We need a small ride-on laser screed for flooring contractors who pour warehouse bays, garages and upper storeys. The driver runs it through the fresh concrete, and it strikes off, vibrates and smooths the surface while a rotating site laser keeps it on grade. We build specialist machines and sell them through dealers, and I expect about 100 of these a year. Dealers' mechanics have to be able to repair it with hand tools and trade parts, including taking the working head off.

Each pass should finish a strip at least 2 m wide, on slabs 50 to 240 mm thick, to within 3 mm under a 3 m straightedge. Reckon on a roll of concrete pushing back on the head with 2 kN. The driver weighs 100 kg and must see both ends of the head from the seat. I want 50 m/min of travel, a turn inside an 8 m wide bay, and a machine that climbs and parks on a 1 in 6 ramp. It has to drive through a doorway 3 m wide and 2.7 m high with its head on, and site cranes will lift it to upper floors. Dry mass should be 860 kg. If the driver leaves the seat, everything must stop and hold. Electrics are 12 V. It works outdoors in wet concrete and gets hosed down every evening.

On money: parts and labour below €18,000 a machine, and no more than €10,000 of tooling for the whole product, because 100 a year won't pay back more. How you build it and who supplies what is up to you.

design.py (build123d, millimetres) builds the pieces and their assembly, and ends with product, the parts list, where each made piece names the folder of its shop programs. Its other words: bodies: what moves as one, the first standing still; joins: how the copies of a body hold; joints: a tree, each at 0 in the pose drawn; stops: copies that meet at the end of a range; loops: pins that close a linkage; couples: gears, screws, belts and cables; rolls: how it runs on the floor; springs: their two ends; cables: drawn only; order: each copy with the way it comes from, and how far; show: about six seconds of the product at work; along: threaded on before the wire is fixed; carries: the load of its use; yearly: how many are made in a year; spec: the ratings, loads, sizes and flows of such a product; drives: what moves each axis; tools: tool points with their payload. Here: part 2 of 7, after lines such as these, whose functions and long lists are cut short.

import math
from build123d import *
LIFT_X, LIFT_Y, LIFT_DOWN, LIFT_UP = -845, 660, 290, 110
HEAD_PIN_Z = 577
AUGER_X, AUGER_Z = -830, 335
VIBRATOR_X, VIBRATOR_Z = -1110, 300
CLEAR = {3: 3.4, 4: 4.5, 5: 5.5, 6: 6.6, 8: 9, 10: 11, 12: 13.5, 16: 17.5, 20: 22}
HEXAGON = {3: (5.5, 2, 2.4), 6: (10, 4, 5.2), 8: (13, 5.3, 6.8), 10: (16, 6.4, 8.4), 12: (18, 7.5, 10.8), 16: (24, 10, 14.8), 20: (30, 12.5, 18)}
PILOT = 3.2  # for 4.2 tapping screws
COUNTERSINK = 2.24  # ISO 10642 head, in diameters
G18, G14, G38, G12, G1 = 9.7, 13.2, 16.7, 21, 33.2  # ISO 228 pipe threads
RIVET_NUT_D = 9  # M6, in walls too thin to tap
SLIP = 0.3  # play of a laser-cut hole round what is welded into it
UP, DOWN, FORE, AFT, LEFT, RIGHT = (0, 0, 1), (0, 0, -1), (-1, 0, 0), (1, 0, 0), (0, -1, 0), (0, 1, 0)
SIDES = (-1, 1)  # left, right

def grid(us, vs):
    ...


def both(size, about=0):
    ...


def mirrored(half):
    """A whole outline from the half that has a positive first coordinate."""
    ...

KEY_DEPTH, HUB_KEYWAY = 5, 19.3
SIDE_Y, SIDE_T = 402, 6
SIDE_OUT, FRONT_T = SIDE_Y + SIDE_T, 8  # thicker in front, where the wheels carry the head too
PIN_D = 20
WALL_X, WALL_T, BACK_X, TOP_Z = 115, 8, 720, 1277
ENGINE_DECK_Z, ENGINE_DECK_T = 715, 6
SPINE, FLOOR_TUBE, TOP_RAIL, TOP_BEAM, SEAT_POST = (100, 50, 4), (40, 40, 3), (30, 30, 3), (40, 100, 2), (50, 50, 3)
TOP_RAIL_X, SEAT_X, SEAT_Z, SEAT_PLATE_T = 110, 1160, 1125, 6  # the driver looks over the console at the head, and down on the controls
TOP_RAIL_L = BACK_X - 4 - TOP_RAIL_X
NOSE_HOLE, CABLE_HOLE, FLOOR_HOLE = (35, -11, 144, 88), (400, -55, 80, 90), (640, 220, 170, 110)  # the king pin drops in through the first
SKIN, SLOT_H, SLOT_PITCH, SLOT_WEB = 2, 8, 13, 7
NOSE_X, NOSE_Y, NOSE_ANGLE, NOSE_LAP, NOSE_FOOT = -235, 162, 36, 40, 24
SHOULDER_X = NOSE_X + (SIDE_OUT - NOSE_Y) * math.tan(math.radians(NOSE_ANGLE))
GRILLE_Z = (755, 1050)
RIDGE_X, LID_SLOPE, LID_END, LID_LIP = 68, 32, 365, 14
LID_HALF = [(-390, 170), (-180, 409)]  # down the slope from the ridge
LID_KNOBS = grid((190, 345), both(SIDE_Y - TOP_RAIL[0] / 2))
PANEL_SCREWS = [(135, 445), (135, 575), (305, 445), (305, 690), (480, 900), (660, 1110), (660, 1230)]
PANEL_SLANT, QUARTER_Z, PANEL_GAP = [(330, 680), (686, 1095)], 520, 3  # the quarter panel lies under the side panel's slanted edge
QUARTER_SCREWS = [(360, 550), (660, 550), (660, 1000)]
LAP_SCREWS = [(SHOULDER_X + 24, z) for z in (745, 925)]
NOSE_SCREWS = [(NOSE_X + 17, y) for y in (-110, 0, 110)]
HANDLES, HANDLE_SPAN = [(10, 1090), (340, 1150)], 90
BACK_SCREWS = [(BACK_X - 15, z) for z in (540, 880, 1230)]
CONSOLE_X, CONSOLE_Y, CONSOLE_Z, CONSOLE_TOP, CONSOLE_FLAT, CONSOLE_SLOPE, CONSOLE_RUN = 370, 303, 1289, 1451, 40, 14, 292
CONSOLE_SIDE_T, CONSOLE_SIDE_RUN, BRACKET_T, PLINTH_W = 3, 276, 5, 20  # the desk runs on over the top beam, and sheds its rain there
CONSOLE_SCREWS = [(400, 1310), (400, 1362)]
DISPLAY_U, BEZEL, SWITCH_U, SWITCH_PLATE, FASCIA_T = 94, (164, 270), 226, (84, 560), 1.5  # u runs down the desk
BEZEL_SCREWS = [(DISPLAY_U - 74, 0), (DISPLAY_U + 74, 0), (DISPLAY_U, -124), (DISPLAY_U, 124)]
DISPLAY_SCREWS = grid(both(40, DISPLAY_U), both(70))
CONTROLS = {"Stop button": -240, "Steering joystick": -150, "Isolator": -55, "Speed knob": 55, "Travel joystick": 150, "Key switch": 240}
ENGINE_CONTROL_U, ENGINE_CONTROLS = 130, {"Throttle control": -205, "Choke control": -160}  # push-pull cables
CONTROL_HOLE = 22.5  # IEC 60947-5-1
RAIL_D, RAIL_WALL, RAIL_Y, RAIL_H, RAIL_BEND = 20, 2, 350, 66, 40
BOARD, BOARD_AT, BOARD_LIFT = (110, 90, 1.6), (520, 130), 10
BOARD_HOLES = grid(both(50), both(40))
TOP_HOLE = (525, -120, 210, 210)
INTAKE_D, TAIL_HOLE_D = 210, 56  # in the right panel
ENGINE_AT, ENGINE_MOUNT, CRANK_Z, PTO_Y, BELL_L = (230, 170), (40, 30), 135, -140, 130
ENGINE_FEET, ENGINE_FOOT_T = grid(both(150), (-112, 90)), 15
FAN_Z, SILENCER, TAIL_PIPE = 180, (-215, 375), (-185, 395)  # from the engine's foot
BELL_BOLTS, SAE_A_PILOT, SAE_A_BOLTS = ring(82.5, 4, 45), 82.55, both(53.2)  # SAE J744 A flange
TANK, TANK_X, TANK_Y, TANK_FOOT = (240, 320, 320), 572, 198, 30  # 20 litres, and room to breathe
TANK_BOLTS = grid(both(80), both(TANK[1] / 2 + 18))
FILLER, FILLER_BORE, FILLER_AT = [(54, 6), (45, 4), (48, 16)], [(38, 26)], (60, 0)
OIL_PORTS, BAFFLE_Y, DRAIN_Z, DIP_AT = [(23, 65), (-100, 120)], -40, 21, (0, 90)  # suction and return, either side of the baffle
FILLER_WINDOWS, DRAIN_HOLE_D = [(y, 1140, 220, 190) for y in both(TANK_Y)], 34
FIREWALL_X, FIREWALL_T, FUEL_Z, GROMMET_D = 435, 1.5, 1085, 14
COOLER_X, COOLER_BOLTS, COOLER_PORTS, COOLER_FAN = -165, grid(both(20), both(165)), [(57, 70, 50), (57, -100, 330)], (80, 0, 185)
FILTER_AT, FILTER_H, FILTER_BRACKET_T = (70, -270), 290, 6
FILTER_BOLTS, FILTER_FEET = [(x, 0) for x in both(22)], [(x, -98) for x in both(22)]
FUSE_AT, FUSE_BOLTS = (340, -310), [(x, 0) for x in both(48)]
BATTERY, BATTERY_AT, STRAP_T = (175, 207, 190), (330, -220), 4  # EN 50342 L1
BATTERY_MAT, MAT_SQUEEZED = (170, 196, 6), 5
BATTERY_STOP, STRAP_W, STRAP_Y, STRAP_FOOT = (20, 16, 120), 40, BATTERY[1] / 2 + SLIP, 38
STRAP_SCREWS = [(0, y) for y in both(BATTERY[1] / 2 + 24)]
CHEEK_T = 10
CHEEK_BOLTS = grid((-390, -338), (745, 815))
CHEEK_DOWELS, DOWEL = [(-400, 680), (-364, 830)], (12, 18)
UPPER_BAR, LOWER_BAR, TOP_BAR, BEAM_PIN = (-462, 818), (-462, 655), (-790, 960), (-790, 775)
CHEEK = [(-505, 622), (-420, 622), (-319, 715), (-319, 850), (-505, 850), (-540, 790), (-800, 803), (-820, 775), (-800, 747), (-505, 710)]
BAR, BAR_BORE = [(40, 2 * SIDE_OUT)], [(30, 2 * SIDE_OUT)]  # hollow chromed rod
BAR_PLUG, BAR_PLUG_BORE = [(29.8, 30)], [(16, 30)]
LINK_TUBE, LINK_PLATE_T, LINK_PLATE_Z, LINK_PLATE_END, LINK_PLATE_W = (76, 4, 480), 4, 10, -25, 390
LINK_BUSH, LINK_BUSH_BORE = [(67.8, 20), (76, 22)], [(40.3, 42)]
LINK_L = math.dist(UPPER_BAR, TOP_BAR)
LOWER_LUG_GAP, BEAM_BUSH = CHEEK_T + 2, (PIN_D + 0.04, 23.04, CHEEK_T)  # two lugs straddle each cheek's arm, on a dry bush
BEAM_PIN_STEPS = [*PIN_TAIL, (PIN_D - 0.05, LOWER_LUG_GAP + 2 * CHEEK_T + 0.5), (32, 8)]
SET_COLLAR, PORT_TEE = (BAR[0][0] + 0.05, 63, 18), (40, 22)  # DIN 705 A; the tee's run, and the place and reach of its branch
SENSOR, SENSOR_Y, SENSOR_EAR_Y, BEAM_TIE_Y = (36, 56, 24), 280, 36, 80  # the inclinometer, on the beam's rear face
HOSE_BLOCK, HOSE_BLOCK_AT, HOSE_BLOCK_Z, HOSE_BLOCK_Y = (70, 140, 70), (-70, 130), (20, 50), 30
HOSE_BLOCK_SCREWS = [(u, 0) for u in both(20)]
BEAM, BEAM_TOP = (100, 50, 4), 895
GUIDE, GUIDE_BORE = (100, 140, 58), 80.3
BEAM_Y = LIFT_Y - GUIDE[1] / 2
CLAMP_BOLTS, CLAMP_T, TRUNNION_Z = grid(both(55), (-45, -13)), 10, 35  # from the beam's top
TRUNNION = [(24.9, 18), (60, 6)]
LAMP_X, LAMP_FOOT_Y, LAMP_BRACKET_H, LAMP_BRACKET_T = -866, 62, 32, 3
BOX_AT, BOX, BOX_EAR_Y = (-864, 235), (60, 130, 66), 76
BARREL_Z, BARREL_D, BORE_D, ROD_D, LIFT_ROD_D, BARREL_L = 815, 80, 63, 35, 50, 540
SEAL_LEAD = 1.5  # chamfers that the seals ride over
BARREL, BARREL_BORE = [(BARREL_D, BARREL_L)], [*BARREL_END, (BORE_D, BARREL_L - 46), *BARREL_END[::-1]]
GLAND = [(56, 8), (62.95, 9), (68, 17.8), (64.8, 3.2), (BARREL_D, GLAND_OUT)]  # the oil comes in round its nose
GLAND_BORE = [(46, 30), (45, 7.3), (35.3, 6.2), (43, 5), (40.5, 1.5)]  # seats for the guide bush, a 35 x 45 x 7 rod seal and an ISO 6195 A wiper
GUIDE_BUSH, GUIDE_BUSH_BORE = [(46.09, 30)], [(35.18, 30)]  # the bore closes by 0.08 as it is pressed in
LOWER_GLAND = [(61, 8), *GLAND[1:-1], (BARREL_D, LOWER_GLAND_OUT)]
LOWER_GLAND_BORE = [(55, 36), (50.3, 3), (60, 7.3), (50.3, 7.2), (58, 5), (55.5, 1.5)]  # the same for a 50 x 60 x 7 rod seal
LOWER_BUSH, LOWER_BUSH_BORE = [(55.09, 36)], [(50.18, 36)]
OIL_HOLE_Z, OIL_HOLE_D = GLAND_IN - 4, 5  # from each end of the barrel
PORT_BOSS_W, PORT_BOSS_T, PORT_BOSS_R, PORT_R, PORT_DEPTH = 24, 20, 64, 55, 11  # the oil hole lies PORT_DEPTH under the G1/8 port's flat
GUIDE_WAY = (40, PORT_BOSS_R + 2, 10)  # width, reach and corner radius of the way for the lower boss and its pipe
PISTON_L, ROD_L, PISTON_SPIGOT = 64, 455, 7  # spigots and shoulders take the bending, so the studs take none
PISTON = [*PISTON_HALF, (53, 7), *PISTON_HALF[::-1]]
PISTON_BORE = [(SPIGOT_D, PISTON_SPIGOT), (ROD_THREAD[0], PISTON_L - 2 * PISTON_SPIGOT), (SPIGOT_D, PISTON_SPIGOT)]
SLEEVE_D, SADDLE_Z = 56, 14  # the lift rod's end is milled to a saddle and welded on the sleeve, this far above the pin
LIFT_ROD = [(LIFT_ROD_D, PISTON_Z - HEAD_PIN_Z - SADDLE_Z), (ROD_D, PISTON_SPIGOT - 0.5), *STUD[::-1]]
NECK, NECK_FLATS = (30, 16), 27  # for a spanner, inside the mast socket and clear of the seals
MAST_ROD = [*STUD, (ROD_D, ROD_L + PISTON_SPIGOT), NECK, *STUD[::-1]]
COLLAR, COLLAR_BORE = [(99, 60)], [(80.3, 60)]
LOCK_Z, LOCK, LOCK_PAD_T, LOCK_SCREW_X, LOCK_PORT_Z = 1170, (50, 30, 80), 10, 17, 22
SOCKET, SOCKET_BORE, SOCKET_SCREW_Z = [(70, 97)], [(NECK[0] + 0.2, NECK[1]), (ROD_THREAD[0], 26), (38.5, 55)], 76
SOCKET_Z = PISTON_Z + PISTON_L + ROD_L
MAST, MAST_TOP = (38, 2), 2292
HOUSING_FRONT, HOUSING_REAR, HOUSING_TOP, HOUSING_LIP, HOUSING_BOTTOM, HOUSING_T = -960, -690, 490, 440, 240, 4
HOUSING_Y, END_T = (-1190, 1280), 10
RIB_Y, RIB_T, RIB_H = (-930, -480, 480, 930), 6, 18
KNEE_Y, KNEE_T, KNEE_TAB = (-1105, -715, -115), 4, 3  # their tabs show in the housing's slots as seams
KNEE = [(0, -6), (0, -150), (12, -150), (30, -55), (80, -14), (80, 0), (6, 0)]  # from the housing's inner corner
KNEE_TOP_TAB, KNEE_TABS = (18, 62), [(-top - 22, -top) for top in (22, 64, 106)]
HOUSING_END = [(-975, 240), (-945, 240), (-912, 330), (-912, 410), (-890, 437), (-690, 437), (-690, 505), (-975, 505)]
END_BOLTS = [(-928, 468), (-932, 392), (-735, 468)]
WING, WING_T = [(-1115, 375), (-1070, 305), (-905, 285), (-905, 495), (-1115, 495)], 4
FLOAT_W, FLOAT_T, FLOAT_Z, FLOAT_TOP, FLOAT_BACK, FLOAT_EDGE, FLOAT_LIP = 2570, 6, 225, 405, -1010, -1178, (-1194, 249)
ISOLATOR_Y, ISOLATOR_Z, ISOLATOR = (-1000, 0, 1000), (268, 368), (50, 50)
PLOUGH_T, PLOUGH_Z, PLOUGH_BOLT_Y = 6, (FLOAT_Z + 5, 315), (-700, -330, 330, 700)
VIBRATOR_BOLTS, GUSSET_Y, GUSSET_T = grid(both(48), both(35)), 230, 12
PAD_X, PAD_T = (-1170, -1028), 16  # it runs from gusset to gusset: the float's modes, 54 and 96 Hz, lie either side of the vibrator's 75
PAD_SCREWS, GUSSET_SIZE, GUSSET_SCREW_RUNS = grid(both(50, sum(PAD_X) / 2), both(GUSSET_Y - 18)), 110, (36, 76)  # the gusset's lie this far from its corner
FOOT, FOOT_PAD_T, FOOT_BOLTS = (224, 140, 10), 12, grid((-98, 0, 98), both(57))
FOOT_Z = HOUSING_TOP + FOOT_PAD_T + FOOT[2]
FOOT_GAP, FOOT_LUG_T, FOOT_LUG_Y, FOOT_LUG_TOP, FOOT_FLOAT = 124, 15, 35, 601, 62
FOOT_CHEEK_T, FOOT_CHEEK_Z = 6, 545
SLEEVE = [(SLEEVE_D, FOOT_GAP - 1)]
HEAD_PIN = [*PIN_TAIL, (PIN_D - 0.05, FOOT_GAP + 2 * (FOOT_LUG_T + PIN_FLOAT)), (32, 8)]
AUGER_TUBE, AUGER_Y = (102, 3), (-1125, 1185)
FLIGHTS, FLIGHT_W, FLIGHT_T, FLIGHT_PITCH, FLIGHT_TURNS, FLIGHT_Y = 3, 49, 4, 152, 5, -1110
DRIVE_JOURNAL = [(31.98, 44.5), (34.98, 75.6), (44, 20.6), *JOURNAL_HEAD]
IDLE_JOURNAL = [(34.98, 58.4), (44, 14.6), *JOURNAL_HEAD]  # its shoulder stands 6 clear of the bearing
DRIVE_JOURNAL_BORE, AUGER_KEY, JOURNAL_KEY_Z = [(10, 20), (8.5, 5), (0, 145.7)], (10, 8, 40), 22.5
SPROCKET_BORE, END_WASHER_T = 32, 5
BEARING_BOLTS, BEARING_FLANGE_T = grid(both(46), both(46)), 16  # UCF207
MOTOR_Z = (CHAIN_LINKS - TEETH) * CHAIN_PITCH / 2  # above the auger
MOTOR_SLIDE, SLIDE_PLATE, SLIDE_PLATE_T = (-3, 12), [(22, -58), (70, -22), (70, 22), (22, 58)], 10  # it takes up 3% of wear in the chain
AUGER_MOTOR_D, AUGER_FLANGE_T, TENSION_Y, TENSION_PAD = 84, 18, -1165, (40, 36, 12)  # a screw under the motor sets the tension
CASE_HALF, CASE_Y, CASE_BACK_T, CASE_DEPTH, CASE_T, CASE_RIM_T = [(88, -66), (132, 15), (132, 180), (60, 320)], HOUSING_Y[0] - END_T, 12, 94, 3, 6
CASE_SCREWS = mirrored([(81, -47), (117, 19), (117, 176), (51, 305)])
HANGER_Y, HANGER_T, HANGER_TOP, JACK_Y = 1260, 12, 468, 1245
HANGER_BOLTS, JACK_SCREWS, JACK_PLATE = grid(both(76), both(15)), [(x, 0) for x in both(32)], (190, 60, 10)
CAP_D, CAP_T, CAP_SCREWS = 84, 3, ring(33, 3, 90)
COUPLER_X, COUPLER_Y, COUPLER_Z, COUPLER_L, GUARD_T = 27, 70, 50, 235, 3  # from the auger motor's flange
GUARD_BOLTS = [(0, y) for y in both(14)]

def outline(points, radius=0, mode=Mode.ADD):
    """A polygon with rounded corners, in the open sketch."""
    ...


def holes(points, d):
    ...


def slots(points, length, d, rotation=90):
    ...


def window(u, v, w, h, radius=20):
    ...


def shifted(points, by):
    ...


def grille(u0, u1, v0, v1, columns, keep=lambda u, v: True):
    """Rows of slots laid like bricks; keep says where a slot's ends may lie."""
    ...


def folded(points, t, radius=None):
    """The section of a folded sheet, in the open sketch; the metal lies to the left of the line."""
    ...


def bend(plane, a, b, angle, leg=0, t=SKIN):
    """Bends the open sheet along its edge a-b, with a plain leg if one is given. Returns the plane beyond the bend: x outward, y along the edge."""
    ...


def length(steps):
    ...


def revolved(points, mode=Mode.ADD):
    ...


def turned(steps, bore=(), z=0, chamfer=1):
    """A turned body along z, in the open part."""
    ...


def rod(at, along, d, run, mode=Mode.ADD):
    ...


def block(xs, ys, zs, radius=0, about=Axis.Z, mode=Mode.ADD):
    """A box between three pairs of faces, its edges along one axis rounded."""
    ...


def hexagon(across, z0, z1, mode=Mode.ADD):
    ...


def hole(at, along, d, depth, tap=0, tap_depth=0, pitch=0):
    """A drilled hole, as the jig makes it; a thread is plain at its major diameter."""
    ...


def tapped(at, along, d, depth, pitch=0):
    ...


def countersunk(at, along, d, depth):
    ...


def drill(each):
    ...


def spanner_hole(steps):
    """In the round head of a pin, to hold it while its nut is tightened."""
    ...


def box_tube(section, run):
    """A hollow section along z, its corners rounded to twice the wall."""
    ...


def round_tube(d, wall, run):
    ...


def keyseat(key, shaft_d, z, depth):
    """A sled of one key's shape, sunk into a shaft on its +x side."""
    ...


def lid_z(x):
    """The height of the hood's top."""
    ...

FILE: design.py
def make_engine_deck():
    half = [(NOSE_Y + 2, NOSE_X - 4), (SIDE_OUT + 4, SHOULDER_X - 2), (SIDE_OUT + 4, WALL_X - 4), (SIDE_Y, WALL_X - 4), (SIDE_Y, BACK_X - 4)]
    with BuildPart() as deck:
        with BuildSketch():
            outline([(x, y) for y, x in mirrored(half)])
            window(*NOSE_HOLE)
            window(*CABLE_HOLE)
            holes(NOSE_SCREWS, 5)
            holes(shifted(ENGINE_FEET, ENGINE_AT), CLEAR[8])
            tanks = [p for s in SIDES for p in shifted(TANK_BOLTS, (TANK_X, s * TANK_Y))]
            holes(tanks + shifted(COOLER_BOLTS, (COOLER_X, 0)) + shifted(FILTER_FEET, FILTER_AT) + shifted(FUSE_BOLTS, FUSE_AT), 6)  # tapped M6
        extrude(amount=ENGINE_DECK_T)
    return deck.part


TOP_RAIL_HOLES = [hole((0, TOP_RAIL[1] / 2, x - TOP_RAIL_X), LEFT, RIVET_NUT_D, 8) for x, y in LID_KNOBS if y > 0]


def make_top_rail():
    with BuildPart() as rail:
        box_tube(TOP_RAIL, TOP_RAIL_L)
        drill(TOP_RAIL_HOLES)
    return rail.part


def make_top_plate():
    with BuildPart() as plate:
        with BuildSketch():
            with Locations(((LID_END + 2 + BACK_X) / 2, 0)):
                Rectangle(BACK_X - LID_END - 2, 2 * SIDE_Y)
            window(*TOP_HOLE)
            holes(shifted(BOARD_HOLES, BOARD_AT), CLEAR[3])
        extrude(amount=SKIN)
    return plate.part


def make_top_beam():
    with BuildPart() as beam:
        box_tube(TOP_BEAM, 2 * SIDE_OUT)
    return beam.part


def make_hand_rail():
    with BuildPart() as rail:
        with BuildLine(Plane.YZ) as path:
            FilletPolyline((-RAIL_Y, 0), (-RAIL_Y, RAIL_H), (RAIL_Y, RAIL_H), (RAIL_Y, 0), radius=RAIL_BEND)
        with BuildSketch():
            with Locations((0, -RAIL_Y)):
                Circle(RAIL_D / 2)
                Circle(RAIL_D / 2 - RAIL_WALL, mode=Mode.SUBTRACT)
        sweep(path=path.wire())
    return rail.part


# ---- Hood and console
def make_hood_nose():
    """One sheet: the middle grille, two slanted grilles and their laps under the side panels."""
    slant = math.radians(NOSE_ANGLE)
    backs = [2 * SKIN * math.tan(a / 2) for a in (slant, math.pi / 2 - slant)]
    half, run = NOSE_Y - backs[0], (SIDE_OUT - NOSE_Y) / math.cos(slant) - sum(backs)
    foot, low, high = 2 * SKIN, lid_z(NOSE_X) - ENGINE_DECK_Z - 6, lid_z(SHOULDER_X) - ENGINE_DECK_Z - 8
    z0, z1 = (z - ENGINE_DECK_Z for z in GRILLE_Z)
    with BuildPart() as cheek:
        facet = bend(Plane.YZ, (half, foot), (half, low), NOSE_ANGLE)
        with BuildSketch(facet):
            outline([(0, 0), (run, 0), (run, high - foot), (0, low - foot)])
            grille(22, run - 18, z0 - foot, high, 3, lambda u, v: v < z1 - foot + (high - low) * u / run)
        extrude(amount=SKIN)
        bend(facet, (run, 0), (run, high - foot), 90 - NOSE_ANGLE, NOSE_LAP)
        drill([hole((x - NOSE_X, SIDE_OUT, z - ENGINE_DECK_Z), LEFT, PILOT, SKIN) for x, z in LAP_SCREWS])
    with BuildPart() as nose:
        with BuildSketch(Plane.YZ):
            outline(mirrored([(half, foot), (half, low)]))
            grille(-124, 124, z0, z1, 3)
        extrude(amount=SKIN)
        bend(Plane.YZ, (14 - half, foot), (half - 14, foot), 90, NOSE_FOOT)
        drill([hole((x - NOSE_X, y, 0), UP, PILOT, SKIN) for x, y in NOSE_SCREWS])
        add([cheek.part, cheek.part.mirror(Plane.XZ)])
    return nose.part


def make_hood_lid():
    slope = math.radians(LID_SLOPE)
    back = 2 * SKIN * math.tan(slope / 2)
    way = Vector(math.cos(slope), 0, math.sin(slope))
    roof = Plane(-way * back, x_dir=way, z_dir=(way.Z, 0, -way.X))
    (tip, tip_y), (shoulder, side) = LID_HALF
    flat, gap = LID_END - RIDGE_X - back, 8
    with BuildPart() as lid:
        corners = [Vector(p) for p in ((0, side), (shoulder, side), (tip, tip_y), (tip, -tip_y), (shoulder, -side), (0, -side))]
        with BuildSketch(roof):
            outline(corners)
            with Locations(Location((-130, 0), 90)):
                grille(-284, 284, -75, 75, 10)
        extrude(amount=SKIN)
        for a, b in zip(corners, corners[1:]):
            bend(roof, a + (b - a).normalized() * gap, b - (b - a).normalized() * gap, 90, LID_LIP)
        top = bend(roof, (0, -side), (0, side), LID_SLOPE, flat)
        bend(top, (gap, 0), (flat, 0), 90, LID_LIP)
        bend(top, (flat, 2 * side), (gap, 2 * side), 90, LID_LIP)
        drill([hole((x - RIDGE_X, y, 0), DOWN, 7, SKIN) for x, y in LID_KNOBS])
    return lid.part


def side_panel(handle, grille_z, clear=lambda u, v: True):
    """The outline, grille and screw holes of both side panels, in the open sketch."""
    front, top = SHOULDER_X + 3, TOP_Z - 6
    (x0, _), (x1, _) = PANEL_SLANT
    outline([(front, ENGINE_DECK_Z + 2), (WALL_X, ENGINE_DECK_Z + 2), (WALL_X, 420), (x0, 420), *PANEL_SLANT, (x1, top), (RIDGE_X, top), (front, lid_z(front) - 7)], 4)
    grille(-10, 385, grille_z, 1245, 5, lambda u, v: v < lid_z(u) - 32 and clear(u, v) and (abs(v - handle[1]) > HANDLE_SPAN / 2 + 16 or abs(u - handle[0]) > 40))
    holes(PANEL_SCREWS + [(handle[0], z) for z in both(HANDLE_SPAN / 2, handle[1])], 7)
    holes(LAP_SCREWS, 5)


def make_side_panel():
    with BuildPart() as panel:
        with BuildSketch():
            side_panel(HANDLES[0], 960)
        extrude(amount=SKIN)
    return panel.part


def make_intake_panel():  # the engine draws its cooling air through it, and the tail pipe leaves by it
    fan, tail = shifted([(0, FAN_Z), TAIL_PIPE], (ENGINE_AT[0], ENGINE_DECK_Z + ENGINE_MOUNT[1]))
    with BuildPart() as panel:
        with BuildSketch():
            side_panel(HANDLES[1], 1051, lambda u, v: math.dist((u, v), tail) > TAIL_HOLE_D)
            holes([tail], TAIL_HOLE_D)
            for v in range(-7 * SLOT_PITCH, 8 * SLOT_PITCH, SLOT_PITCH):
                run = round(math.sqrt((INTAKE_D / 2) ** 2 - v ** 2)) - SLOT_WEB
                slots([(u, fan[1] + v) for u in both((run + SLOT_WEB) / 2, fan[0])], run, SLOT_H, 0)
        extrude(amount=SKIN)
    return panel.part


def make_quarter_panel():
    (x0, z0), (x1, z1) = PANEL_SLANT
    with BuildPart() as panel:
        with BuildSketch():
            outline([(x0 + PANEL_GAP, QUARTER_Z), (x1, QUARTER_Z), (x1, z1 - 1.5 * PANEL_GAP), (x0 + PANEL_GAP, z0 - 1)], 4)
            holes(QUARTER_SCREWS, 7)
        extrude(amount=SKIN)
    return panel.part


def make_back_panel():
    z0, z1 = 495, TOP_Z - 2
    with BuildPart() as panel:
        with BuildSketch(Plane.XY.offset(z0)):
            folded([(-30, -SIDE_OUT - SKIN), (2 * SKIN, -SIDE_OUT - SKIN), (2 * SKIN, SIDE_OUT + SKIN), (-30, SIDE_OUT + SKIN)], SKIN)
        extrude(amount=z1 - z0)
        with BuildSketch(Plane.YZ):
            with Locations(*[opening[:2] for opening in FILLER_WINDOWS]):  # the fillers are reached through these
                RectangleRounded(*FILLER_WINDOWS[0][2:], 20)
            with Locations(*grid(both(TANK_Y), [ENGINE_DECK_Z + DRAIN_Z])):
                Circle(DRAIN_HOLE_D / 2)
            with Locations(*grid(range(-300, 301, 50), (620, 850))):
                SlotOverall(140, 14, rotation=90)
        extrude(amount=2 * SKIN, mode=Mode.SUBTRACT)
        drill([hole((x - BACK_X, -SIDE_OUT - SKIN, z), RIGHT, 7, 2 * (SIDE_OUT + SKIN)) for x, z in BACK_SCREWS])
    return panel.part


DESK = Plane((CONSOLE_X + CONSOLE_FLAT, 0, CONSOLE_TOP), x_dir=(1, 0, 0), z_dir=UP).rotated((0, CONSOLE_SLOPE, 0))
DESK_END = DESK.from_local_coords((CONSOLE_RUN, 0, 0))
DISPLAY_WINDOW = (DISPLAY_U, 0, 112, 180, 6)


def make_console():
    with BuildPart() as console:
        with BuildSketch(Plane.XZ):
            folded([(DESK_END.X, DESK_END.Z), (CONSOLE_X + CONSOLE_FLAT, CONSOLE_TOP), (CONSOLE_X, CONSOLE_TOP), (CONSOLE_X, CONSOLE_Z)], SKIN)
        extrude(amount=CONSOLE_Y, both=True)
        with BuildSketch(DESK):
            with Locations(DISPLAY_WINDOW[:2]):
                RectangleRounded(*DISPLAY_WINDOW[2:])
            with Locations(*BEZEL_SCREWS):
                Circle(PILOT / 2)
            with Locations(*grid([SWITCH_U], CONTROLS.values()), *grid([ENGINE_CONTROL_U], ENGINE_CONTROLS.values())):
                Circle(CONTROL_HOLE / 2)
        extrude(amount=-SKIN, mode=Mode.SUBTRACT)
    return console.part


def make_console_side():
    under = [DESK.from_local_coords((u, 0, -SKIN)) for u in (CONSOLE_SIDE_RUN, 0)]
    with BuildPart() as side:
        with BuildSketch():
            outline([(CONSOLE_X + SKIN, CONSOLE_Z), (under[0].X, CONSOLE_Z), *[(p.X, p.Z) for p in under], (CONSOLE_X + SKIN, CONSOLE_TOP - SKIN - 0.1)], 2.5)
            holes(CONSOLE_SCREWS, RIVET_NUT_D)
        extrude(amount=CONSOLE_SIDE_T)
    return side.part


STAY_X = BACK_X - (TOP_BEAM[0] + RAIL_D) / 2


def make_console_bracket():
    with BuildPart() as bracket:
        with BuildSketch():  # its stay runs up to the hand rail
            outline([(CONSOLE_X + 4, TOP_Z), (BACK_X - TOP_BEAM[0], TOP_Z), (BACK_X - TOP_BEAM[0], CONSOLE_Z + 8), (450, CONSOLE_Z + 8), (450, 1350), (STAY_X, 1428), (STAY_X, 1450), (430, 1385), (CONSOLE_X + 4, 1385)], 3)
            holes(CONSOLE_SCREWS, CLEAR[6])
        extrude(amount=BRACKET_T)
    return bracket.part


def make_console_plinth():
    with BuildPart() as plinth:
        Box(PLINTH_W, CONSOLE_Z - TOP_Z, 2 * CONSOLE_Y, align=(Align.CENTER, Align.CENTER, Align.MIN))
    return plinth.part


def make_display_bezel():
    with BuildPart() as bezel:
        with BuildSketch():
            with Locations((DISPLAY_U, 0)):
                RectangleRounded(*BEZEL, 6)
            holes(BEZEL_SCREWS + DISPLAY_SCREWS, CLEAR[4])
            window(DISPLAY_U, 0, 40, 100, 6)
        extrude(amount=FASCIA_T)
    return bezel.part


def make_switch_plate():
    with BuildPart() as plate:
        with BuildSketch():
            with Locations((SWITCH_U, 0)):
                RectangleRounded(*SWITCH_PLATE, 6)
            holes(grid([SWITCH_U], CONTROLS.values()), CONTROL_HOLE)
        extrude(amount=FASCIA_T)
    return plate.part


# ---- Power pack
def make_tank_wrapper():  # one side and the top; with both sides it would be too deep for the press brake
    w, run, h = TANK
    with BuildPart() as wrapper:
        with BuildSketch(Plane.YZ):
            folded([(-run / 2 - TANK_FOOT, 0), (-run / 2 + SKIN, 0), (-run / 2 + SKIN, h - SKIN), (run / 2, h - SKIN)], SKIN)
        extrude(amount=w / 2, both=True)
        drill([hole((*p, 0), UP, 7, SKIN) for p in TANK_BOLTS[::2]] + [hole((*p, h), DOWN, d, SKIN) for p, d in ((FILLER_AT, FILLER_BORE[0][0]), (DIP_AT, 17))])
    return wrapper.part


def make_tank_side():
    w, run, h = TANK
    with BuildPart() as side:
        with BuildSketch(Plane.YZ):
            folded([(run / 2 - SKIN, h - SKIN), (run / 2 - SKIN, 0), (run / 2 + TANK_FOOT, 0)], SKIN)
        extrude(amount=w / 2, both=True)
        drill([hole((*p, 0), UP, 7, SKIN) for p in TANK_BOLTS[1::2]])
    return side.part


def make_tank_base(ports=OIL_PORTS):
    w, run, h = TANK
    inside = run / 2 - SKIN
    with BuildPart() as base:
        with BuildSketch(Plane.XZ):
            folded([(-w / 2 + 3, h - SKIN), (-w / 2 + 3, 5), (w / 2 - 3, 5)], SKIN)
        extrude(amount=inside, both=True)
        fillet(base.edges().filter_by(Axis.X).group_by(Axis.Z)[-1].sort_by(Axis.Y)[0], SKIN)
        for y, z in ports:
            rod((-w / 2, y, z), AFT, 32, 6, Mode.SUBTRACT)
    return base.part


def make_fuel_tank_base():
    return make_tank_base(())


def make_baffle():  # the returning oil goes round its far end
    x, floor = TANK[0] / 2 - 3 - SKIN, 5 + SKIN
    with BuildPart() as baffle:
        with BuildSketch():
            outline([(-x, floor + 10), (10 - x, floor), (x - 60, floor), (x - 60, 230), (-x, 230)])
        extrude(amount=SKIN)
    return baffle.part


def make_tank_end():
    _, run, h = TANK
    with BuildPart() as end:
        with BuildSketch() as plate:
            with Locations((0, 5 + SKIN)):
                Rectangle(run - 2 * SKIN, h - 5 - 2 * SKIN, align=(Align.CENTER, Align.MIN))
            fillet(plate.vertices().group_by(Axis.Y)[-1].sort_by(Axis.X)[0], SKIN)
            holes([(0, DRAIN_Z)], 17)
        extrude(amount=SKIN)
    return end.part


def make_filler_neck():
    with BuildPart() as neck:
        turned(FILLER, FILLER_BORE)
    return neck.part


TANK_BOSS, TANK_BOSS_BORE = [(48, 20)], [(G1, 18), (34, 2)]
SMALL_BOSS, SMALL_BOSS_BORE = [(26, 36)], [(G38, 36)]


def make_tank_boss():
    with BuildPart() as boss:
        turned(TANK_BOSS, TANK_BOSS_BORE)
    return boss.part


def make_small_tank_boss():
    with BuildPart() as boss:
        turned(SMALL_BOSS, SMALL_BOSS_BORE)
    return boss.part


def make_firewall():  # it shuts the petrol tank off from the engine, the battery and the console
    top = TOP_Z - SKIN
    with BuildPart() as wall:
        with BuildSketch(Plane.XY.offset(ENGINE_DECK_Z)):
            folded([(FIREWALL_X, SIDE_Y), (FIREWALL_X, 0), (BACK_X - 4, 0)], FIREWALL_T)
        extrude(amount=top - ENGINE_DECK_Z)
        block(both(5, FIREWALL_X), (SIDE_Y - TOP_RAIL[0] - SLIP, SIDE_Y), (top - TOP_RAIL[1] - SLIP, top), mode=Mode.SUBTRACT)
        rod((FIREWALL_X, TANK_Y + DIP_AT[1], FUEL_Z), AFT, GROMMET_D, FIREWALL_T, Mode.SUBTRACT)
    return wall.part


def make_filter_bracket():
    t = FILTER_BRACKET_T
    with BuildPart() as bracket:
        with BuildSketch(Plane.YZ):
            folded([(-114, 0), (-66, 0), (-66, FILTER_H), (30, FILTER_H)], t)
        extrude(amount=40, both=True)
        drill([hole((*p, 0), UP, CLEAR[6], t) for p in FILTER_FEET] + [hole((*p, FILTER_H), UP, CLEAR[6], t) for p in FILTER_BOLTS])
    return bracket.part


STRAP_HOLES = [hole((*p, 0), UP, CLEAR[6], STRAP_T + 4) for p in STRAP_SCREWS]


def make_battery_strap():
    y, h = STRAP_Y, BATTERY[2] + MAT_SQUEEZED
    with BuildPart() as strap:
        with BuildSketch(Plane.YZ):
            folded([(-y - STRAP_FOOT, 0), (-y, 0), (-y, h), (y, h), (y, 0), (y + STRAP_FOOT, 0)], STRAP_T)
        extrude(amount=STRAP_W / 2, both=True)
        drill(STRAP_HOLES)
    return strap.part


def make_battery_mat():
    with BuildPart() as mat:
        with BuildSketch():
            RectangleRounded(*BATTERY_MAT[:2], 6)
        extrude(amount=BATTERY_MAT[2])
    return mat.part


def make_battery_stop():
    with BuildPart() as stop:
        Box(*BATTERY_STOP)
    return stop.part


def make_relay_board():
    with BuildPart() as board:
        with BuildSketch():
            Rectangle(*BOARD[:2])
            holes(BOARD_HOLES, 3.2)
        extrude(amount=BOARD[2])
    return board.part


# ---- Carrier and cross beam
def make_carrier_cheek():
    with BuildPart() as cheek:
        with BuildSketch():
            outline(CHEEK, 8)
            holes(CHEEK_BOLTS, CLEAR[12])
            holes(CHEEK_DOWELS, DOWEL[0])  # reamed
            holes([UPPER_BAR, LOWER_BAR], CLEAR[16])
            holes([BEAM_PIN], round(BEAM_BUSH[1]))  # reamed
        extrude(amount=CHEEK_T)
    return cheek.part


def make_cross_bar():
    with BuildPart() as bar:
        turned(BAR, BAR_BORE)
    return bar.part


def make_bar_plug():
    with BuildPart() as plug:
        turned(BAR_PLUG, BAR_PLUG_BORE)
    return plug.part


def make_beam_pin():
    with BuildPart() as pin:
        turned(BEAM_PIN_STEPS)
        drill(spanner_hole(BEAM_PIN_STEPS))
    return pin.part


def make_link_tube():
    with BuildPart() as tube:
        round_tube(*LINK_TUBE)
    return tube.part


LINK_BUSH_HOLES = [tapped((LINK_TUBE[0] / 2, 0, length(LINK_BUSH) - 11), FORE, 8, 22)]


def make_link_bush():
    with BuildPart() as bush:
        turned(LINK_BUSH, LINK_BUSH_BORE)
        drill(LINK_BUSH_HOLES)
    return bush.part


def make_link_plate():
    start = math.sqrt((LINK_TUBE[0] / 2) ** 2 - LINK_PLATE_Z ** 2) - LINK_L / 2  # where it meets the tube
    with BuildPart() as plate:
        with BuildSketch():
            outline([(u, y) for y, u in mirrored([(LINK_PLATE_W / 2, start), (LINK_PLATE_W / 2, LINK_PLATE_END)])], 4)
            holes(shifted(HOSE_BLOCK_SCREWS, HOSE_BLOCK_AT), CLEAR[6])
        extrude(amount=LINK_PLATE_T)
    return plate.part


def hose_block_holes():
    """Four elbows, from the two ends to the rear face."""
    w, run, _ = HOSE_BLOCK
    each = [tapped((*p, 0), UP, 6, 10) for p in HOSE_BLOCK_SCREWS]
    for s, z in grid(SIDES, HOSE_BLOCK_Z):
        for at, way, depth in (((0, s * run / 2, z), (0, -s, 0), run / 2 - HOSE_BLOCK_Y), ((w / 2, s * HOSE_BLOCK_Y, z), FORE, w / 2)):
            each += [tapped(at, way, G14, 11, 1.337), hole(at, way, 8, depth + 5)]
    return each


def make_hose_block():
    with BuildPart() as manifold:
        Box(*HOSE_BLOCK, align=(Align.CENTER, Align.CENTER, Align.MIN))
        drill(hose_block_holes())
    return manifold.part


LAMP_FEET = [(LAMP_X, y) for y in both(LAMP_FOOT_Y)]
BOX_EARS = [(BOX_AT[0], y) for y in both(BOX_EAR_Y, BOX_AT[1])]
SENSOR_EARS = both(SENSOR_EAR_Y, SENSOR_Y)
BEAM_HOLES = [*[hole((LIFT_X - x, BEAM[1] / 2, y + BEAM_Y), LEFT, RIVET_NUT_D, 8) for x, y in LAMP_FEET + BOX_EARS], hole((0, -BEAM[1] / 2, BEAM_Y), RIGHT, 6, 7),
              *[hole((-BEAM[0] / 2, 0, y + BEAM_Y), AFT, RIVET_NUT_D, 8) for y in SENSOR_EARS]]


def make_cross_beam():
    with BuildPart() as beam:
        box_tube(BEAM, 2 * BEAM_Y)
        drill(BEAM_HOLES)
    return beam.part


def beam_lug(pin, bore):
    """A lug that stands on the beam's top or hangs under it."""
    x, z = pin[0] - LIFT_X, abs(pin[1] - BEAM_TOP + BEAM[1] / 2) - BEAM[1] / 2
    outline([(-40, 0), (40, 0), (x + 24, z - 18), (x, z), (x - 18, z + 24)])
    with Locations((x, z)):
        Circle(30)
    holes([(x, z)], bore)


def make_upper_lug():
    with BuildPart() as lug:
        with BuildSketch():
            beam_lug(TOP_BAR, CLEAR[16])
        extrude(amount=CHEEK_T)
    return lug.part


def make_lower_lug():
    with BuildPart() as lug:
        with BuildSketch():
            beam_lug(BEAM_PIN, PIN_D)  # reamed in line after welding
        extrude(amount=CHEEK_T)
    return lug.part


GUIDE_HOLES = [tapped((s * GUIDE[0] / 2, y, z), (-s, 0, 0), 10, 18) for s in SIDES for y, z in CLAMP_BOLTS]


def make_guide_block():
    with BuildPart() as guide:
        Box(*GUIDE, align=(Align.CENTER, Align.CENTER, Align.MAX))
        Hole(GUIDE_BORE / 2)
        chamfer(guide.edges().filter_by(GeomType.CIRCLE).sort_by(Axis.Z)[-1], 1)
        block(both(GUIDE_WAY[0] / 2), (0, GUIDE_WAY[1]), (-GUIDE[2], 0), GUIDE_WAY[2], mode=Mode.SUBTRACT)
        drill(GUIDE_HOLES)
    return guide.part


def make_clamp_plate():
    with BuildPart() as plate:
        with BuildSketch():
            outline(mirrored([(GUIDE[1] / 2, -GUIDE[2]), (GUIDE[1] / 2, 0), (32, 72)]), 8)
            holes(CLAMP_BOLTS, CLEAR[10])
            holes([(0, TRUNNION_Z)], 25 + SLIP)
        extrude(amount=CLAMP_T)
    return plate.part


def make_trunnion():
    with BuildPart() as trunnion:
        turned(TRUNNION)
    return trunnion.part


def make_lamp_bracket():
    y, h = LAMP_FOOT_Y - 20, LAMP_BRACKET_H - LAMP_BRACKET_T
    with BuildPart() as bracket:
        with BuildSketch(Plane.YZ):
            folded([(-y - 32, 0), (-y, 0), (-y, h), (y, h), (y, 0), (y + 32, 0)], LAMP_BRACKET_T)
        extrude(amount=18, both=True)
        drill([hole((0, v, 0), UP, CLEAR[6], LAMP_BRACKET_T) for v in both(LAMP_FOOT_Y)] + [hole((0, 0, h), UP, CLEAR[8], LAMP_BRACKET_T)])
    return bracket.part


# ---- Lift cylinders and masts
def circles(part, d):
    return [edge for edge in part.edges().filter_by(GeomType.CIRCLE) if math.isclose(edge.radius, d / 2)]


BARREL_HOLES = [hole((BARREL_D / 2, 0, z), FORE, OIL_HOLE_D, 12) for z in (OIL_HOLE_Z, BARREL_L - OIL_HOLE_Z)]


def make_barrel():  # its oil holes are drilled before collar, pad and bosses are welded on, and it is honed after
    with BuildPart() as barrel:
        turned(BARREL, BARREL_BORE)
        chamfer(circles(barrel, BORE_D), SEAL_LEAD)
        drill(BARREL_HOLES)
    return barrel.part


PORT_BOSS_HOLES = [hole((PORT_R, 0, PORT_BOSS_T), DOWN, 8.8, PORT_DEPTH + 3, G18, 8, 0.907),
                   dict(hole((BARREL_D / 2 - 1, 0, PORT_BOSS_T - PORT_DEPTH), AFT, OIL_HOLE_D, PORT_R - BARREL_D / 2 + 1), countersink=11)]  # a wide mouth covers the barrel's hole


def make_port_boss():
    with BuildPart() as boss:
        with BuildSketch():
            with Locations((PORT_BOSS_R / 2, 0)):
                RectangleRounded(PORT_BOSS_R, PORT_BOSS_W, 6)
            holes([(0, 0)], BARREL_D)
        extrude(amount=PORT_BOSS_T)
        drill(PORT_BOSS_HOLES)
    return boss.part


COLLAR_HOLES = [hole((s * COLLAR[0][0] / 2, 0, length(COLLAR) / 2), (-s, 0, 0), 25, 20) for s in SIDES]


def make_barrel_collar():
    with BuildPart() as collar:
        turned(COLLAR, COLLAR_BORE)
        drill(COLLAR_HOLES)
    return collar.part


def make_lock_pad():
    with BuildPart() as pad:
        with BuildSketch():
            RectangleRounded(LOCK[0] + 6, 60, 5)
            holes([(x, 0) for x in both(LOCK_SCREW_X)], 6)  # tapped M6
        extrude(amount=LOCK_PAD_T)
    return pad.part


GLAND_HOLES, LOWER_GLAND_HOLES = ([hole((0, y, length(steps)), DOWN, 5, 6) for y in both(35)] for steps in (GLAND, LOWER_GLAND))  # for a pin spanner


def make_gland():
    with BuildPart() as gland:
        turned(GLAND, GLAND_BORE)
        drill(GLAND_HOLES)
    return gland.part


def make_guide_bush():
    with BuildPart() as bush:
        turned(GUIDE_BUSH, GUIDE_BUSH_BORE)
    return bush.part


def make_lower_gland():
    with BuildPart() as gland:
        turned(LOWER_GLAND, LOWER_GLAND_BORE)
        drill(LOWER_GLAND_HOLES)
    return gland.part


def make_lower_guide_bush():
    with BuildPart() as bush:
        turned(LOWER_BUSH, LOWER_BUSH_BORE)
    return bush.part


PISTON_HOLES = [hole((0, y, PISTON_L), DOWN, 6, 6) for y in both(24)]  # for a pin spanner


def make_piston():
    with BuildPart() as piston:
        turned(PISTON, PISTON_BORE)
        drill(PISTON_HOLES)
    return piston.part

def make_lift_rod():
    with BuildPart() as ram:
        turned(LIFT_ROD)
        chamfer(max(circles(ram, LIFT_ROD_D), key=lambda edge: edge.center().Z), SEAL_LEAD)
        rod((-LIFT_ROD_D, 0, -SADDLE_Z), AFT, SLEEVE_D, 2 * LIFT_ROD_D, Mode.SUBTRACT)
    return ram.part


NECK_FLAT_Z = length(MAST_ROD[:3]) + 2


def make_mast_rod():
    with BuildPart() as ram:
        turned(MAST_ROD)
        chamfer(circles(ram, ROD_D), SEAL_LEAD)
        for s in SIDES:
            block(both(ROD_D), sorted((s * NECK_FLATS / 2, s * ROD_D)), (NECK_FLAT_Z, length(MAST_ROD[:4])), mode=Mode.SUBTRACT)
    return ram.part


def make_rod_sleeve():  # reamed after welding; a bar through it holds the rod while the piston is tightened
    with BuildPart() as sleeve:
        turned(SLEEVE, [(PIN_D, length(SLEEVE))])
    return sleeve.part


# For the mast's clamp lever, a set screw that locks it on the rod's neck, and a hook spanner
SOCKET_HOLES = [*[tapped((SOCKET[0][0] / 2, 0, z), FORE, 8, 23) for z in (SOCKET_SCREW_Z, NECK[1] / 2)], hole((0, SOCKET[0][0] / 2, 28), LEFT, 6, 8)]


def make_mast_socket():
    with BuildPart() as socket:
        turned(SOCKET, SOCKET_BORE)
        drill(SOCKET_HOLES)
    return socket.part


MAST_Z = SOCKET_Z + length(SOCKET_BORE[:2])


def make_mast():
    with BuildPart() as mast:
        round_tube(*MAST, MAST_TOP - MAST_Z)
    return mast.part


# ---- Head
HOUSING_CORNER = (HOUSING_FRONT + HOUSING_T, HOUSING_TOP - HOUSING_T)
ISOLATORS = grid(ISOLATOR_Y, ISOLATOR_Z)
PLOUGH_BOLTS = grid(PLOUGH_BOLT_Y, ISOLATOR_Z[:1])


def make_auger_housing():
    with BuildPart() as housing:
        with BuildSketch(Plane.XZ.offset(-HOUSING_Y[1])):
            folded([(HOUSING_REAR, HOUSING_LIP), (HOUSING_REAR, HOUSING_TOP), (HOUSING_FRONT, HOUSING_TOP), (HOUSING_FRONT, HOUSING_BOTTOM)], HOUSING_T)
        extrude(amount=HOUSING_Y[1] - HOUSING_Y[0])
        drill([hole((HOUSING_FRONT, y, z), AFT, CLEAR[10], HOUSING_T) for y, z in ISOLATORS + PLOUGH_BOLTS])
        drill([hole((*p, HOUSING_TOP), DOWN, 12, HOUSING_T) for p in [*shifted(HANGER_BOLTS + JACK_SCREWS, (AUGER_X, JACK_Y)), (AUGER_X, TENSION_Y)]])
        (x, z), room = HOUSING_CORNER, KNEE_TAB + SLIP
        for ys in (both((KNEE_T + SLIP) / 2, y) for y in KNEE_Y):
            block((x + KNEE_TOP_TAB[0] - SLIP, x + KNEE_TOP_TAB[1] + room), ys, (z, HOUSING_TOP), mode=Mode.SUBTRACT)
            for low, high in KNEE_TABS:
                block((HOUSING_FRONT, x), ys, (z + low - room, z + high + SLIP), mode=Mode.SUBTRACT)
    return housing.part


def make_housing_rib():
    x, z = HOUSING_FRONT - RIB_H, HOUSING_TOP + RIB_H
    with BuildPart() as rib:
        with BuildSketch():
            outline([(x, 285), (HOUSING_FRONT, 255), (HOUSING_FRONT, HOUSING_TOP), (HOUSING_REAR - 12, HOUSING_TOP), (HOUSING_REAR - 40, z), (x, z)], 2 * HOUSING_T)
            holes([(x + 12, z - 12)], 8)
            holes([(HOUSING_REAR - 46, z - RIB_H / 2)], 6)
        extrude(amount=RIB_T)
    return rib.part


def make_housing_knee():
    with BuildPart() as knee:
        with BuildSketch():
            outline(KNEE)
            outline([*grid(KNEE_TOP_TAB, [0]), *grid(KNEE_TOP_TAB[::-1], [KNEE_TAB])])
            for tab in KNEE_TABS:
                outline([*grid([0], tab), *grid([-KNEE_TAB], tab[::-1])])
        extrude(amount=KNEE_T)
    return knee.part


def make_housing_end():
    with BuildPart() as end:
        with BuildSketch():
            outline(HOUSING_END, 6)
            holes(END_BOLTS, 10)  # tapped M10
        extrude(amount=END_T)
    return end.part


def make_wing():
    with BuildPart() as wing:
        with BuildSketch():
            outline(WING, 6)
            holes(END_BOLTS[:2], CLEAR[10])
        extrude(amount=WING_T)
    return wing.part


def make_plough_blade():  # its slots set the edge 5 to 20 above the float
    with BuildPart() as blade:
        with BuildSketch():
            with Locations((sum(HOUSING_Y) / 2, sum(PLOUGH_Z) / 2)):
                Rectangle(HOUSING_Y[1] - HOUSING_Y[0] - 10, PLOUGH_Z[1] - PLOUGH_Z[0])
            slots(grid(ISOLATOR_Y + PLOUGH_BOLT_Y, [ISOLATOR_Z[0] - 7.5]), 26, CLEAR[10])
        extrude(amount=PLOUGH_T)
    return blade.part


def make_foot_pad():
    with BuildPart() as pad:
        with BuildSketch():
            RectangleRounded(FOOT[0] + 2, FOOT[1] + 6, 6)
            holes(FOOT_BOLTS, 10)  # tapped M10
        extrude(amount=FOOT_PAD_T)
    return pad.part


def make_foot_plate():
    with BuildPart() as plate:
        with BuildSketch():
            RectangleRounded(*FOOT[:2], 6)
            holes(FOOT_BOLTS, CLEAR[10])
        extrude(amount=FOOT[2])
    return plate.part


def foot_lug(extra):
    outline([(-FOOT_LUG_Y, FOOT_Z), (FOOT_LUG_Y + extra / 2, FOOT_Z), (FOOT_LUG_Y + extra, HEAD_PIN_Z - extra / 4), (FOOT_LUG_Y + extra - 20 + extra / 4, FOOT_LUG_TOP), (20 - FOOT_LUG_Y, FOOT_LUG_TOP), (-FOOT_LUG_Y, HEAD_PIN_Z)])


FOOT_LUG_HOLES = [tapped((s * FOOT_LUG_Y, FOOT_CHEEK_Z, FOOT_LUG_T / 2), (-s, 0, 0), 8, 16) for s in SIDES]


def make_foot_lug():
    with BuildPart() as lug:
        with BuildSketch():
            foot_lug(0)
            holes([(0, HEAD_PIN_Z)], PIN_D + 0.15)  # reamed
        extrude(amount=FOOT_LUG_T)
        drill(FOOT_LUG_HOLES)
    return lug.part


SLOTTED_LUG_HOLES = [tapped((10, FOOT_LUG_TOP, FOOT_LUG_T / 2), LEFT, 8, 16, 1)]  # a nipple greases the slot


def make_slotted_lug():  # the right pin floats sideways as the head tilts
    with BuildPart() as lug:
        with BuildSketch():
            foot_lug(FOOT_FLOAT - 6)
            slots([(FOOT_FLOAT / 2 - 1, HEAD_PIN_Z)], FOOT_FLOAT + PIN_D + SLIP, PIN_D + SLIP, 0)
        extrude(amount=FOOT_LUG_T)
        drill(SLOTTED_LUG_HOLES)
    return lug.part


FOOT_CHEEK_BOLTS = [(x, FOOT_CHEEK_Z) for x in both((FOOT_GAP + FOOT_LUG_T) / 2)]


def make_foot_cheek():
    with BuildPart() as cheek:
        with BuildSketch():
            outline(mirrored([(96, FOOT_Z + 1), (88, 562), (55, 588)]), 6)
            holes(FOOT_CHEEK_BOLTS, CLEAR[8])
        extrude(amount=FOOT_CHEEK_T)
    return cheek.part


def make_cheek_rib():
    y = FOOT_LUG_Y + FOOT_CHEEK_T
    with BuildPart() as rib:
        with BuildSketch():
            outline([(y, FOOT_Z + 10), (y + 14, FOOT_Z + 10), (y + 6, FOOT_CHEEK_Z + 20), (y, FOOT_CHEEK_Z + 20)])
        extrude(amount=FOOT_CHEEK_T / 2, both=True)
    return rib.part


def make_head_pin():
    with BuildPart() as pin:
        turned(HEAD_PIN)
        drill(spanner_hole(HEAD_PIN))
    return pin.part


def make_auger_tube():
    with BuildPart() as tube:
        round_tube(*AUGER_TUBE, AUGER_Y[1] - AUGER_Y[0])
    return tube.part


FLIGHT_R = (AUGER_TUBE[0] + FLIGHT_W + SLIP) / 2


def make_auger_flight():
    """Flat bar, cold-rolled on edge into a right-hand helix; three lengths are butted along the tube."""
    turn = Edge.make_helix(FLIGHT_PITCH, FLIGHT_PITCH / 2, FLIGHT_R)
    with BuildPart() as half_turn:
        with BuildSketch(Plane(turn @ 0, x_dir=AFT, z_dir=RIGHT)):
            Rectangle(FLIGHT_W, FLIGHT_T)
        sweep(path=turn, is_frenet=True)
    faces = half_turn.faces().sort_by(SortBy.AREA)
    ends, count = faces[:2].sort_by(Axis.Z), 2 * FLIGHT_TURNS
    places = [Pos(0, 0, k * FLIGHT_PITCH / 2) * Rot(0, 0, 180 * k) for k in range(count)]
    with BuildPart() as flight:
        add(Solid(Shell([ends[0], *[face.moved(place) for place in places for face in faces[2:]], ends[1].moved(places[-1])])), clean=False)
    return flight.part


def make_drive_journal():
    with BuildPart() as journal:
        turned(DRIVE_JOURNAL, DRIVE_JOURNAL_BORE)
        keyseat(AUGER_KEY, SPROCKET_BORE, JOURNAL_KEY_Z, KEY_DEPTH)
    return journal.part


def make_idle_journal():
    with BuildPart() as journal:
        turned(IDLE_JOURNAL)
    return journal.part


def make_bearing_hanger():
    top = HANGER_TOP - AUGER_Z
    with BuildPart() as hanger:
        with BuildSketch():
            outline(mirrored([(48, -64), (62, -50), (62, top)]))
            holes(BEARING_BOLTS, 12)  # tapped M12
            holes([(0, 0)], 50)
            holes(CAP_SCREWS, 6)  # tapped M6
        extrude(amount=HANGER_T)
    return hanger.part


def make_bearing_cap():
    with BuildPart() as cap:
        with BuildSketch():
            Circle(CAP_D / 2)
            holes(CAP_SCREWS, CLEAR[6])
        extrude(amount=CAP_T)
    return cap.part


def make_hanger_head():
    with BuildPart() as head:
        with BuildSketch():
            RectangleRounded(*JACK_PLATE[:2], 6)
            holes(HANGER_BOLTS, 10)  # tapped M10
        extrude(amount=JACK_PLATE[2])
    return head.part


def make_jack_plate():
    with BuildPart() as plate:
        with BuildSketch():
            RectangleRounded(*JACK_PLATE[:2], 6)
            holes(HANGER_BOLTS, CLEAR[10])
            holes(JACK_SCREWS, 10)  # tapped M10
        extrude(amount=JACK_PLATE[2])
    return plate.part


CASE_BOLTS = shifted(END_BOLTS, (-AUGER_X, -AUGER_Z))
AUGER_MOTOR_BOLTS = [(x, MOTOR_Z) for x in SAE_A_BOLTS]


def make_case_back():
    slide, middle = MOTOR_SLIDE[1] - MOTOR_SLIDE[0], (0, sum(MOTOR_SLIDE) / 2)
    with BuildPart() as back:
        with BuildSketch():
            outline(mirrored(CASE_HALF), 2 * CASE_T)
            holes([(0, 0)], 50)
            holes(BEARING_BOLTS, 12)  # tapped M12
            holes(CASE_BOLTS, CLEAR[10])
            slots(shifted([(0, MOTOR_Z)], middle), 83 + slide, 83)  # the motor slides to tension the chain
            slots(shifted(AUGER_MOTOR_BOLTS, middle), CLEAR[12] + slide, CLEAR[12])
        extrude(amount=CASE_BACK_T)
    return back.part


def make_slide_plate():  # the nut for the motor's screws, which are tightened from outside once the chain is tensioned; it keeps the slots shut
    with BuildPart() as plate:
        with BuildSketch():
            outline(mirrored(SLIDE_PLATE), 10)
            holes([(0, 0)], 37)
            holes([(x, 0) for x in SAE_A_BOLTS], 12)  # tapped M12
        extrude(amount=SLIDE_PLATE_T)
    return plate.part


def make_tension_pad():
    with BuildPart() as pad:
        with BuildSketch():
            RectangleRounded(*TENSION_PAD[:2], 6)
            holes([(0, 0)], 10)  # tapped M10
        extrude(amount=TENSION_PAD[2])
    return pad.part


def make_case_wall():
    with BuildPart() as wall:
        with BuildSketch():
            folded([(0, CASE_HALF[0][1]), *CASE_HALF, (0, CASE_HALF[-1][1])], CASE_T)
        extrude(amount=CASE_DEPTH / 2, both=True)
    return wall.part


def make_case_rim():
    with BuildPart() as rim:
        with BuildSketch():
            outline(mirrored(CASE_HALF), 2 * CASE_T)
            outline(mirrored([(62, -54), (114, 50), (114, 150), (40, 292)]), 8, Mode.SUBTRACT)
            holes(CASE_SCREWS, 6)  # tapped M6
        extrude(amount=CASE_RIM_T)
    return rim.part


def make_case_lid():
    with BuildPart() as lid:
        with BuildSketch():
            outline(mirrored(CASE_HALF), 2 * CASE_T)
            holes(CASE_SCREWS, CLEAR[6])
        extrude(amount=CASE_T)
    return lid.part


def make_coupler_guard():
    with BuildPart() as guard:
        with BuildSketch(Plane.YZ):
            folded([(-22, 0), (34, 0), (34, 190)], GUARD_T)
        extrude(amount=58, both=True)
        fillet(guard.edges().filter_by(Axis.Y).group_by(Axis.Z)[-1], 20)
        drill([hole((x, 0, 0), UP, 33, GUARD_T) for x in both(COUPLER_X)] + [hole((*p, 0), UP, CLEAR[6], GUARD_T) for p in GUARD_BOLTS])
        drill([hole((x, 34, 172), LEFT, CLEAR[6], GUARD_T) for x in both(42)])
    return guard.part


FLOAT_CORNER = (FLOAT_BACK - FLOAT_T, FLOAT_Z + FLOAT_T)
GUSSET_MIDDLES = both(GUSSET_Y + GUSSET_T / 2)
SOLE_SCREWS = PAD_SCREWS + grid([FLOAT_CORNER[0] - run for run in GUSSET_SCREW_RUNS], GUSSET_MIDDLES)
GUSSET_BOLTS = grid(GUSSET_MIDDLES, [FLOAT_CORNER[1] + run for run in GUSSET_SCREW_RUNS])
FLOAT_HOLES = [countersunk((*p, FLOAT_Z), UP, 6, FLOAT_T + 3) for p in SOLE_SCREWS]  # the heads lie flush, and are filled


def make_float():
    with BuildPart() as pan:
        with BuildSketch(Plane.XZ):
            folded([FLOAT_LIP, (FLOAT_EDGE, FLOAT_Z), (FLOAT_BACK, FLOAT_Z), (FLOAT_BACK, FLOAT_TOP)], FLOAT_T, 1.5 * FLOAT_T)
        extrude(amount=FLOAT_W / 2, both=True)
        drill([hole((FLOAT_BACK, *p), FORE, CLEAR[d], FLOAT_T) for d, points in ((10, ISOLATORS), (6, GUSSET_BOLTS)) for p in points] + FLOAT_HOLES)
    return pan.part


def make_vibrator_pad():
    with BuildPart() as pad:
        with BuildSketch():
            with Locations((sum(PAD_X) / 2 - VIBRATOR_X, 0)):
                RectangleRounded(PAD_X[1] - PAD_X[0], 2 * GUSSET_Y, 6)
            holes(VIBRATOR_BOLTS, 8)  # tapped M8
            holes(shifted(PAD_SCREWS, (-VIBRATOR_X, 0)), 6)  # tapped M6
        extrude(amount=PAD_T)
    return pad.part


GUSSET_HOLES = [tapped(Vector(*FLOAT_CORNER, GUSSET_T / 2) + Vector(edge) * run, inward, 6, 16) for edge, inward in ((FORE, RIGHT), (RIGHT, FORE)) for run in GUSSET_SCREW_RUNS]


def make_float_gusset():
    (x, z), size = FLOAT_CORNER, GUSSET_SIZE
    with BuildPart() as gusset:
        with BuildSketch():
            outline([(x - size, z), (x - 12, z), (x, z + 12), (x, z + size), (x - 8, z + size), (x - size, z + 8)])
        extrude(amount=GUSSET_T)
        drill(GUSSET_HOLES)
    return gusset.part


# ---- Bought: fasteners
def make_bolt(d, run):
    across, head, _ = HEXAGON[d]
    with BuildPart() as bolt:
        hexagon(across, 0, head)
        rod((0, 0, 0), DOWN, d, run)
    return bolt.part


def make_screw(d, run, head_d, head_h):
    with BuildPart() as screw:
        rod((0, 0, 0), UP, head_d, head_h)
        rod((0, 0, 0), DOWN, d, run)
    return screw.part


def make_countersunk_screw(d, run):
    r = COUNTERSINK * d / 2
    with BuildPart() as screw:
        revolved([(0, 0), (r, 0), (d / 2, d / 2 - r), (d / 2, -run), (0, -run)])
    return screw.part


def make_set_screw(d, run):
    with BuildPart() as screw:
        rod((0, 0, 0), DOWN, d, run)
    return screw.part


def make_dowel():
    with BuildPart() as dowel:
        turned([DOWEL], chamfer=0.6)
    return dowel.part


def make_nut(d, locking=False):
    across, _, high = HEXAGON[d]
    with BuildPart() as nut:
        hexagon(across, 0, high)
        if locking:
            rod((0, 0, 0), UP, 0.9 * across, max(1.2 * d, 4))
        Hole(d / 2)
    return nut.part


def make_ring(bore, d, high):
    """Washers, seals and round nuts."""
    with BuildPart() as washer:
        round_tube(d, (d - bore) / 2, high)
    return washer.part


def make_set_collar():
    bore, d, high = SET_COLLAR
    with BuildPart() as collar:
        round_tube(d, (d - bore) / 2, high)
        rod((0, 0, high / 2), AFT, 10, d, Mode.SUBTRACT)
    return collar.part


def make_o_ring(bore, cord):
    with BuildPart() as o_ring:
        Torus((bore + cord) / 2, cord / 2)
    return o_ring.part
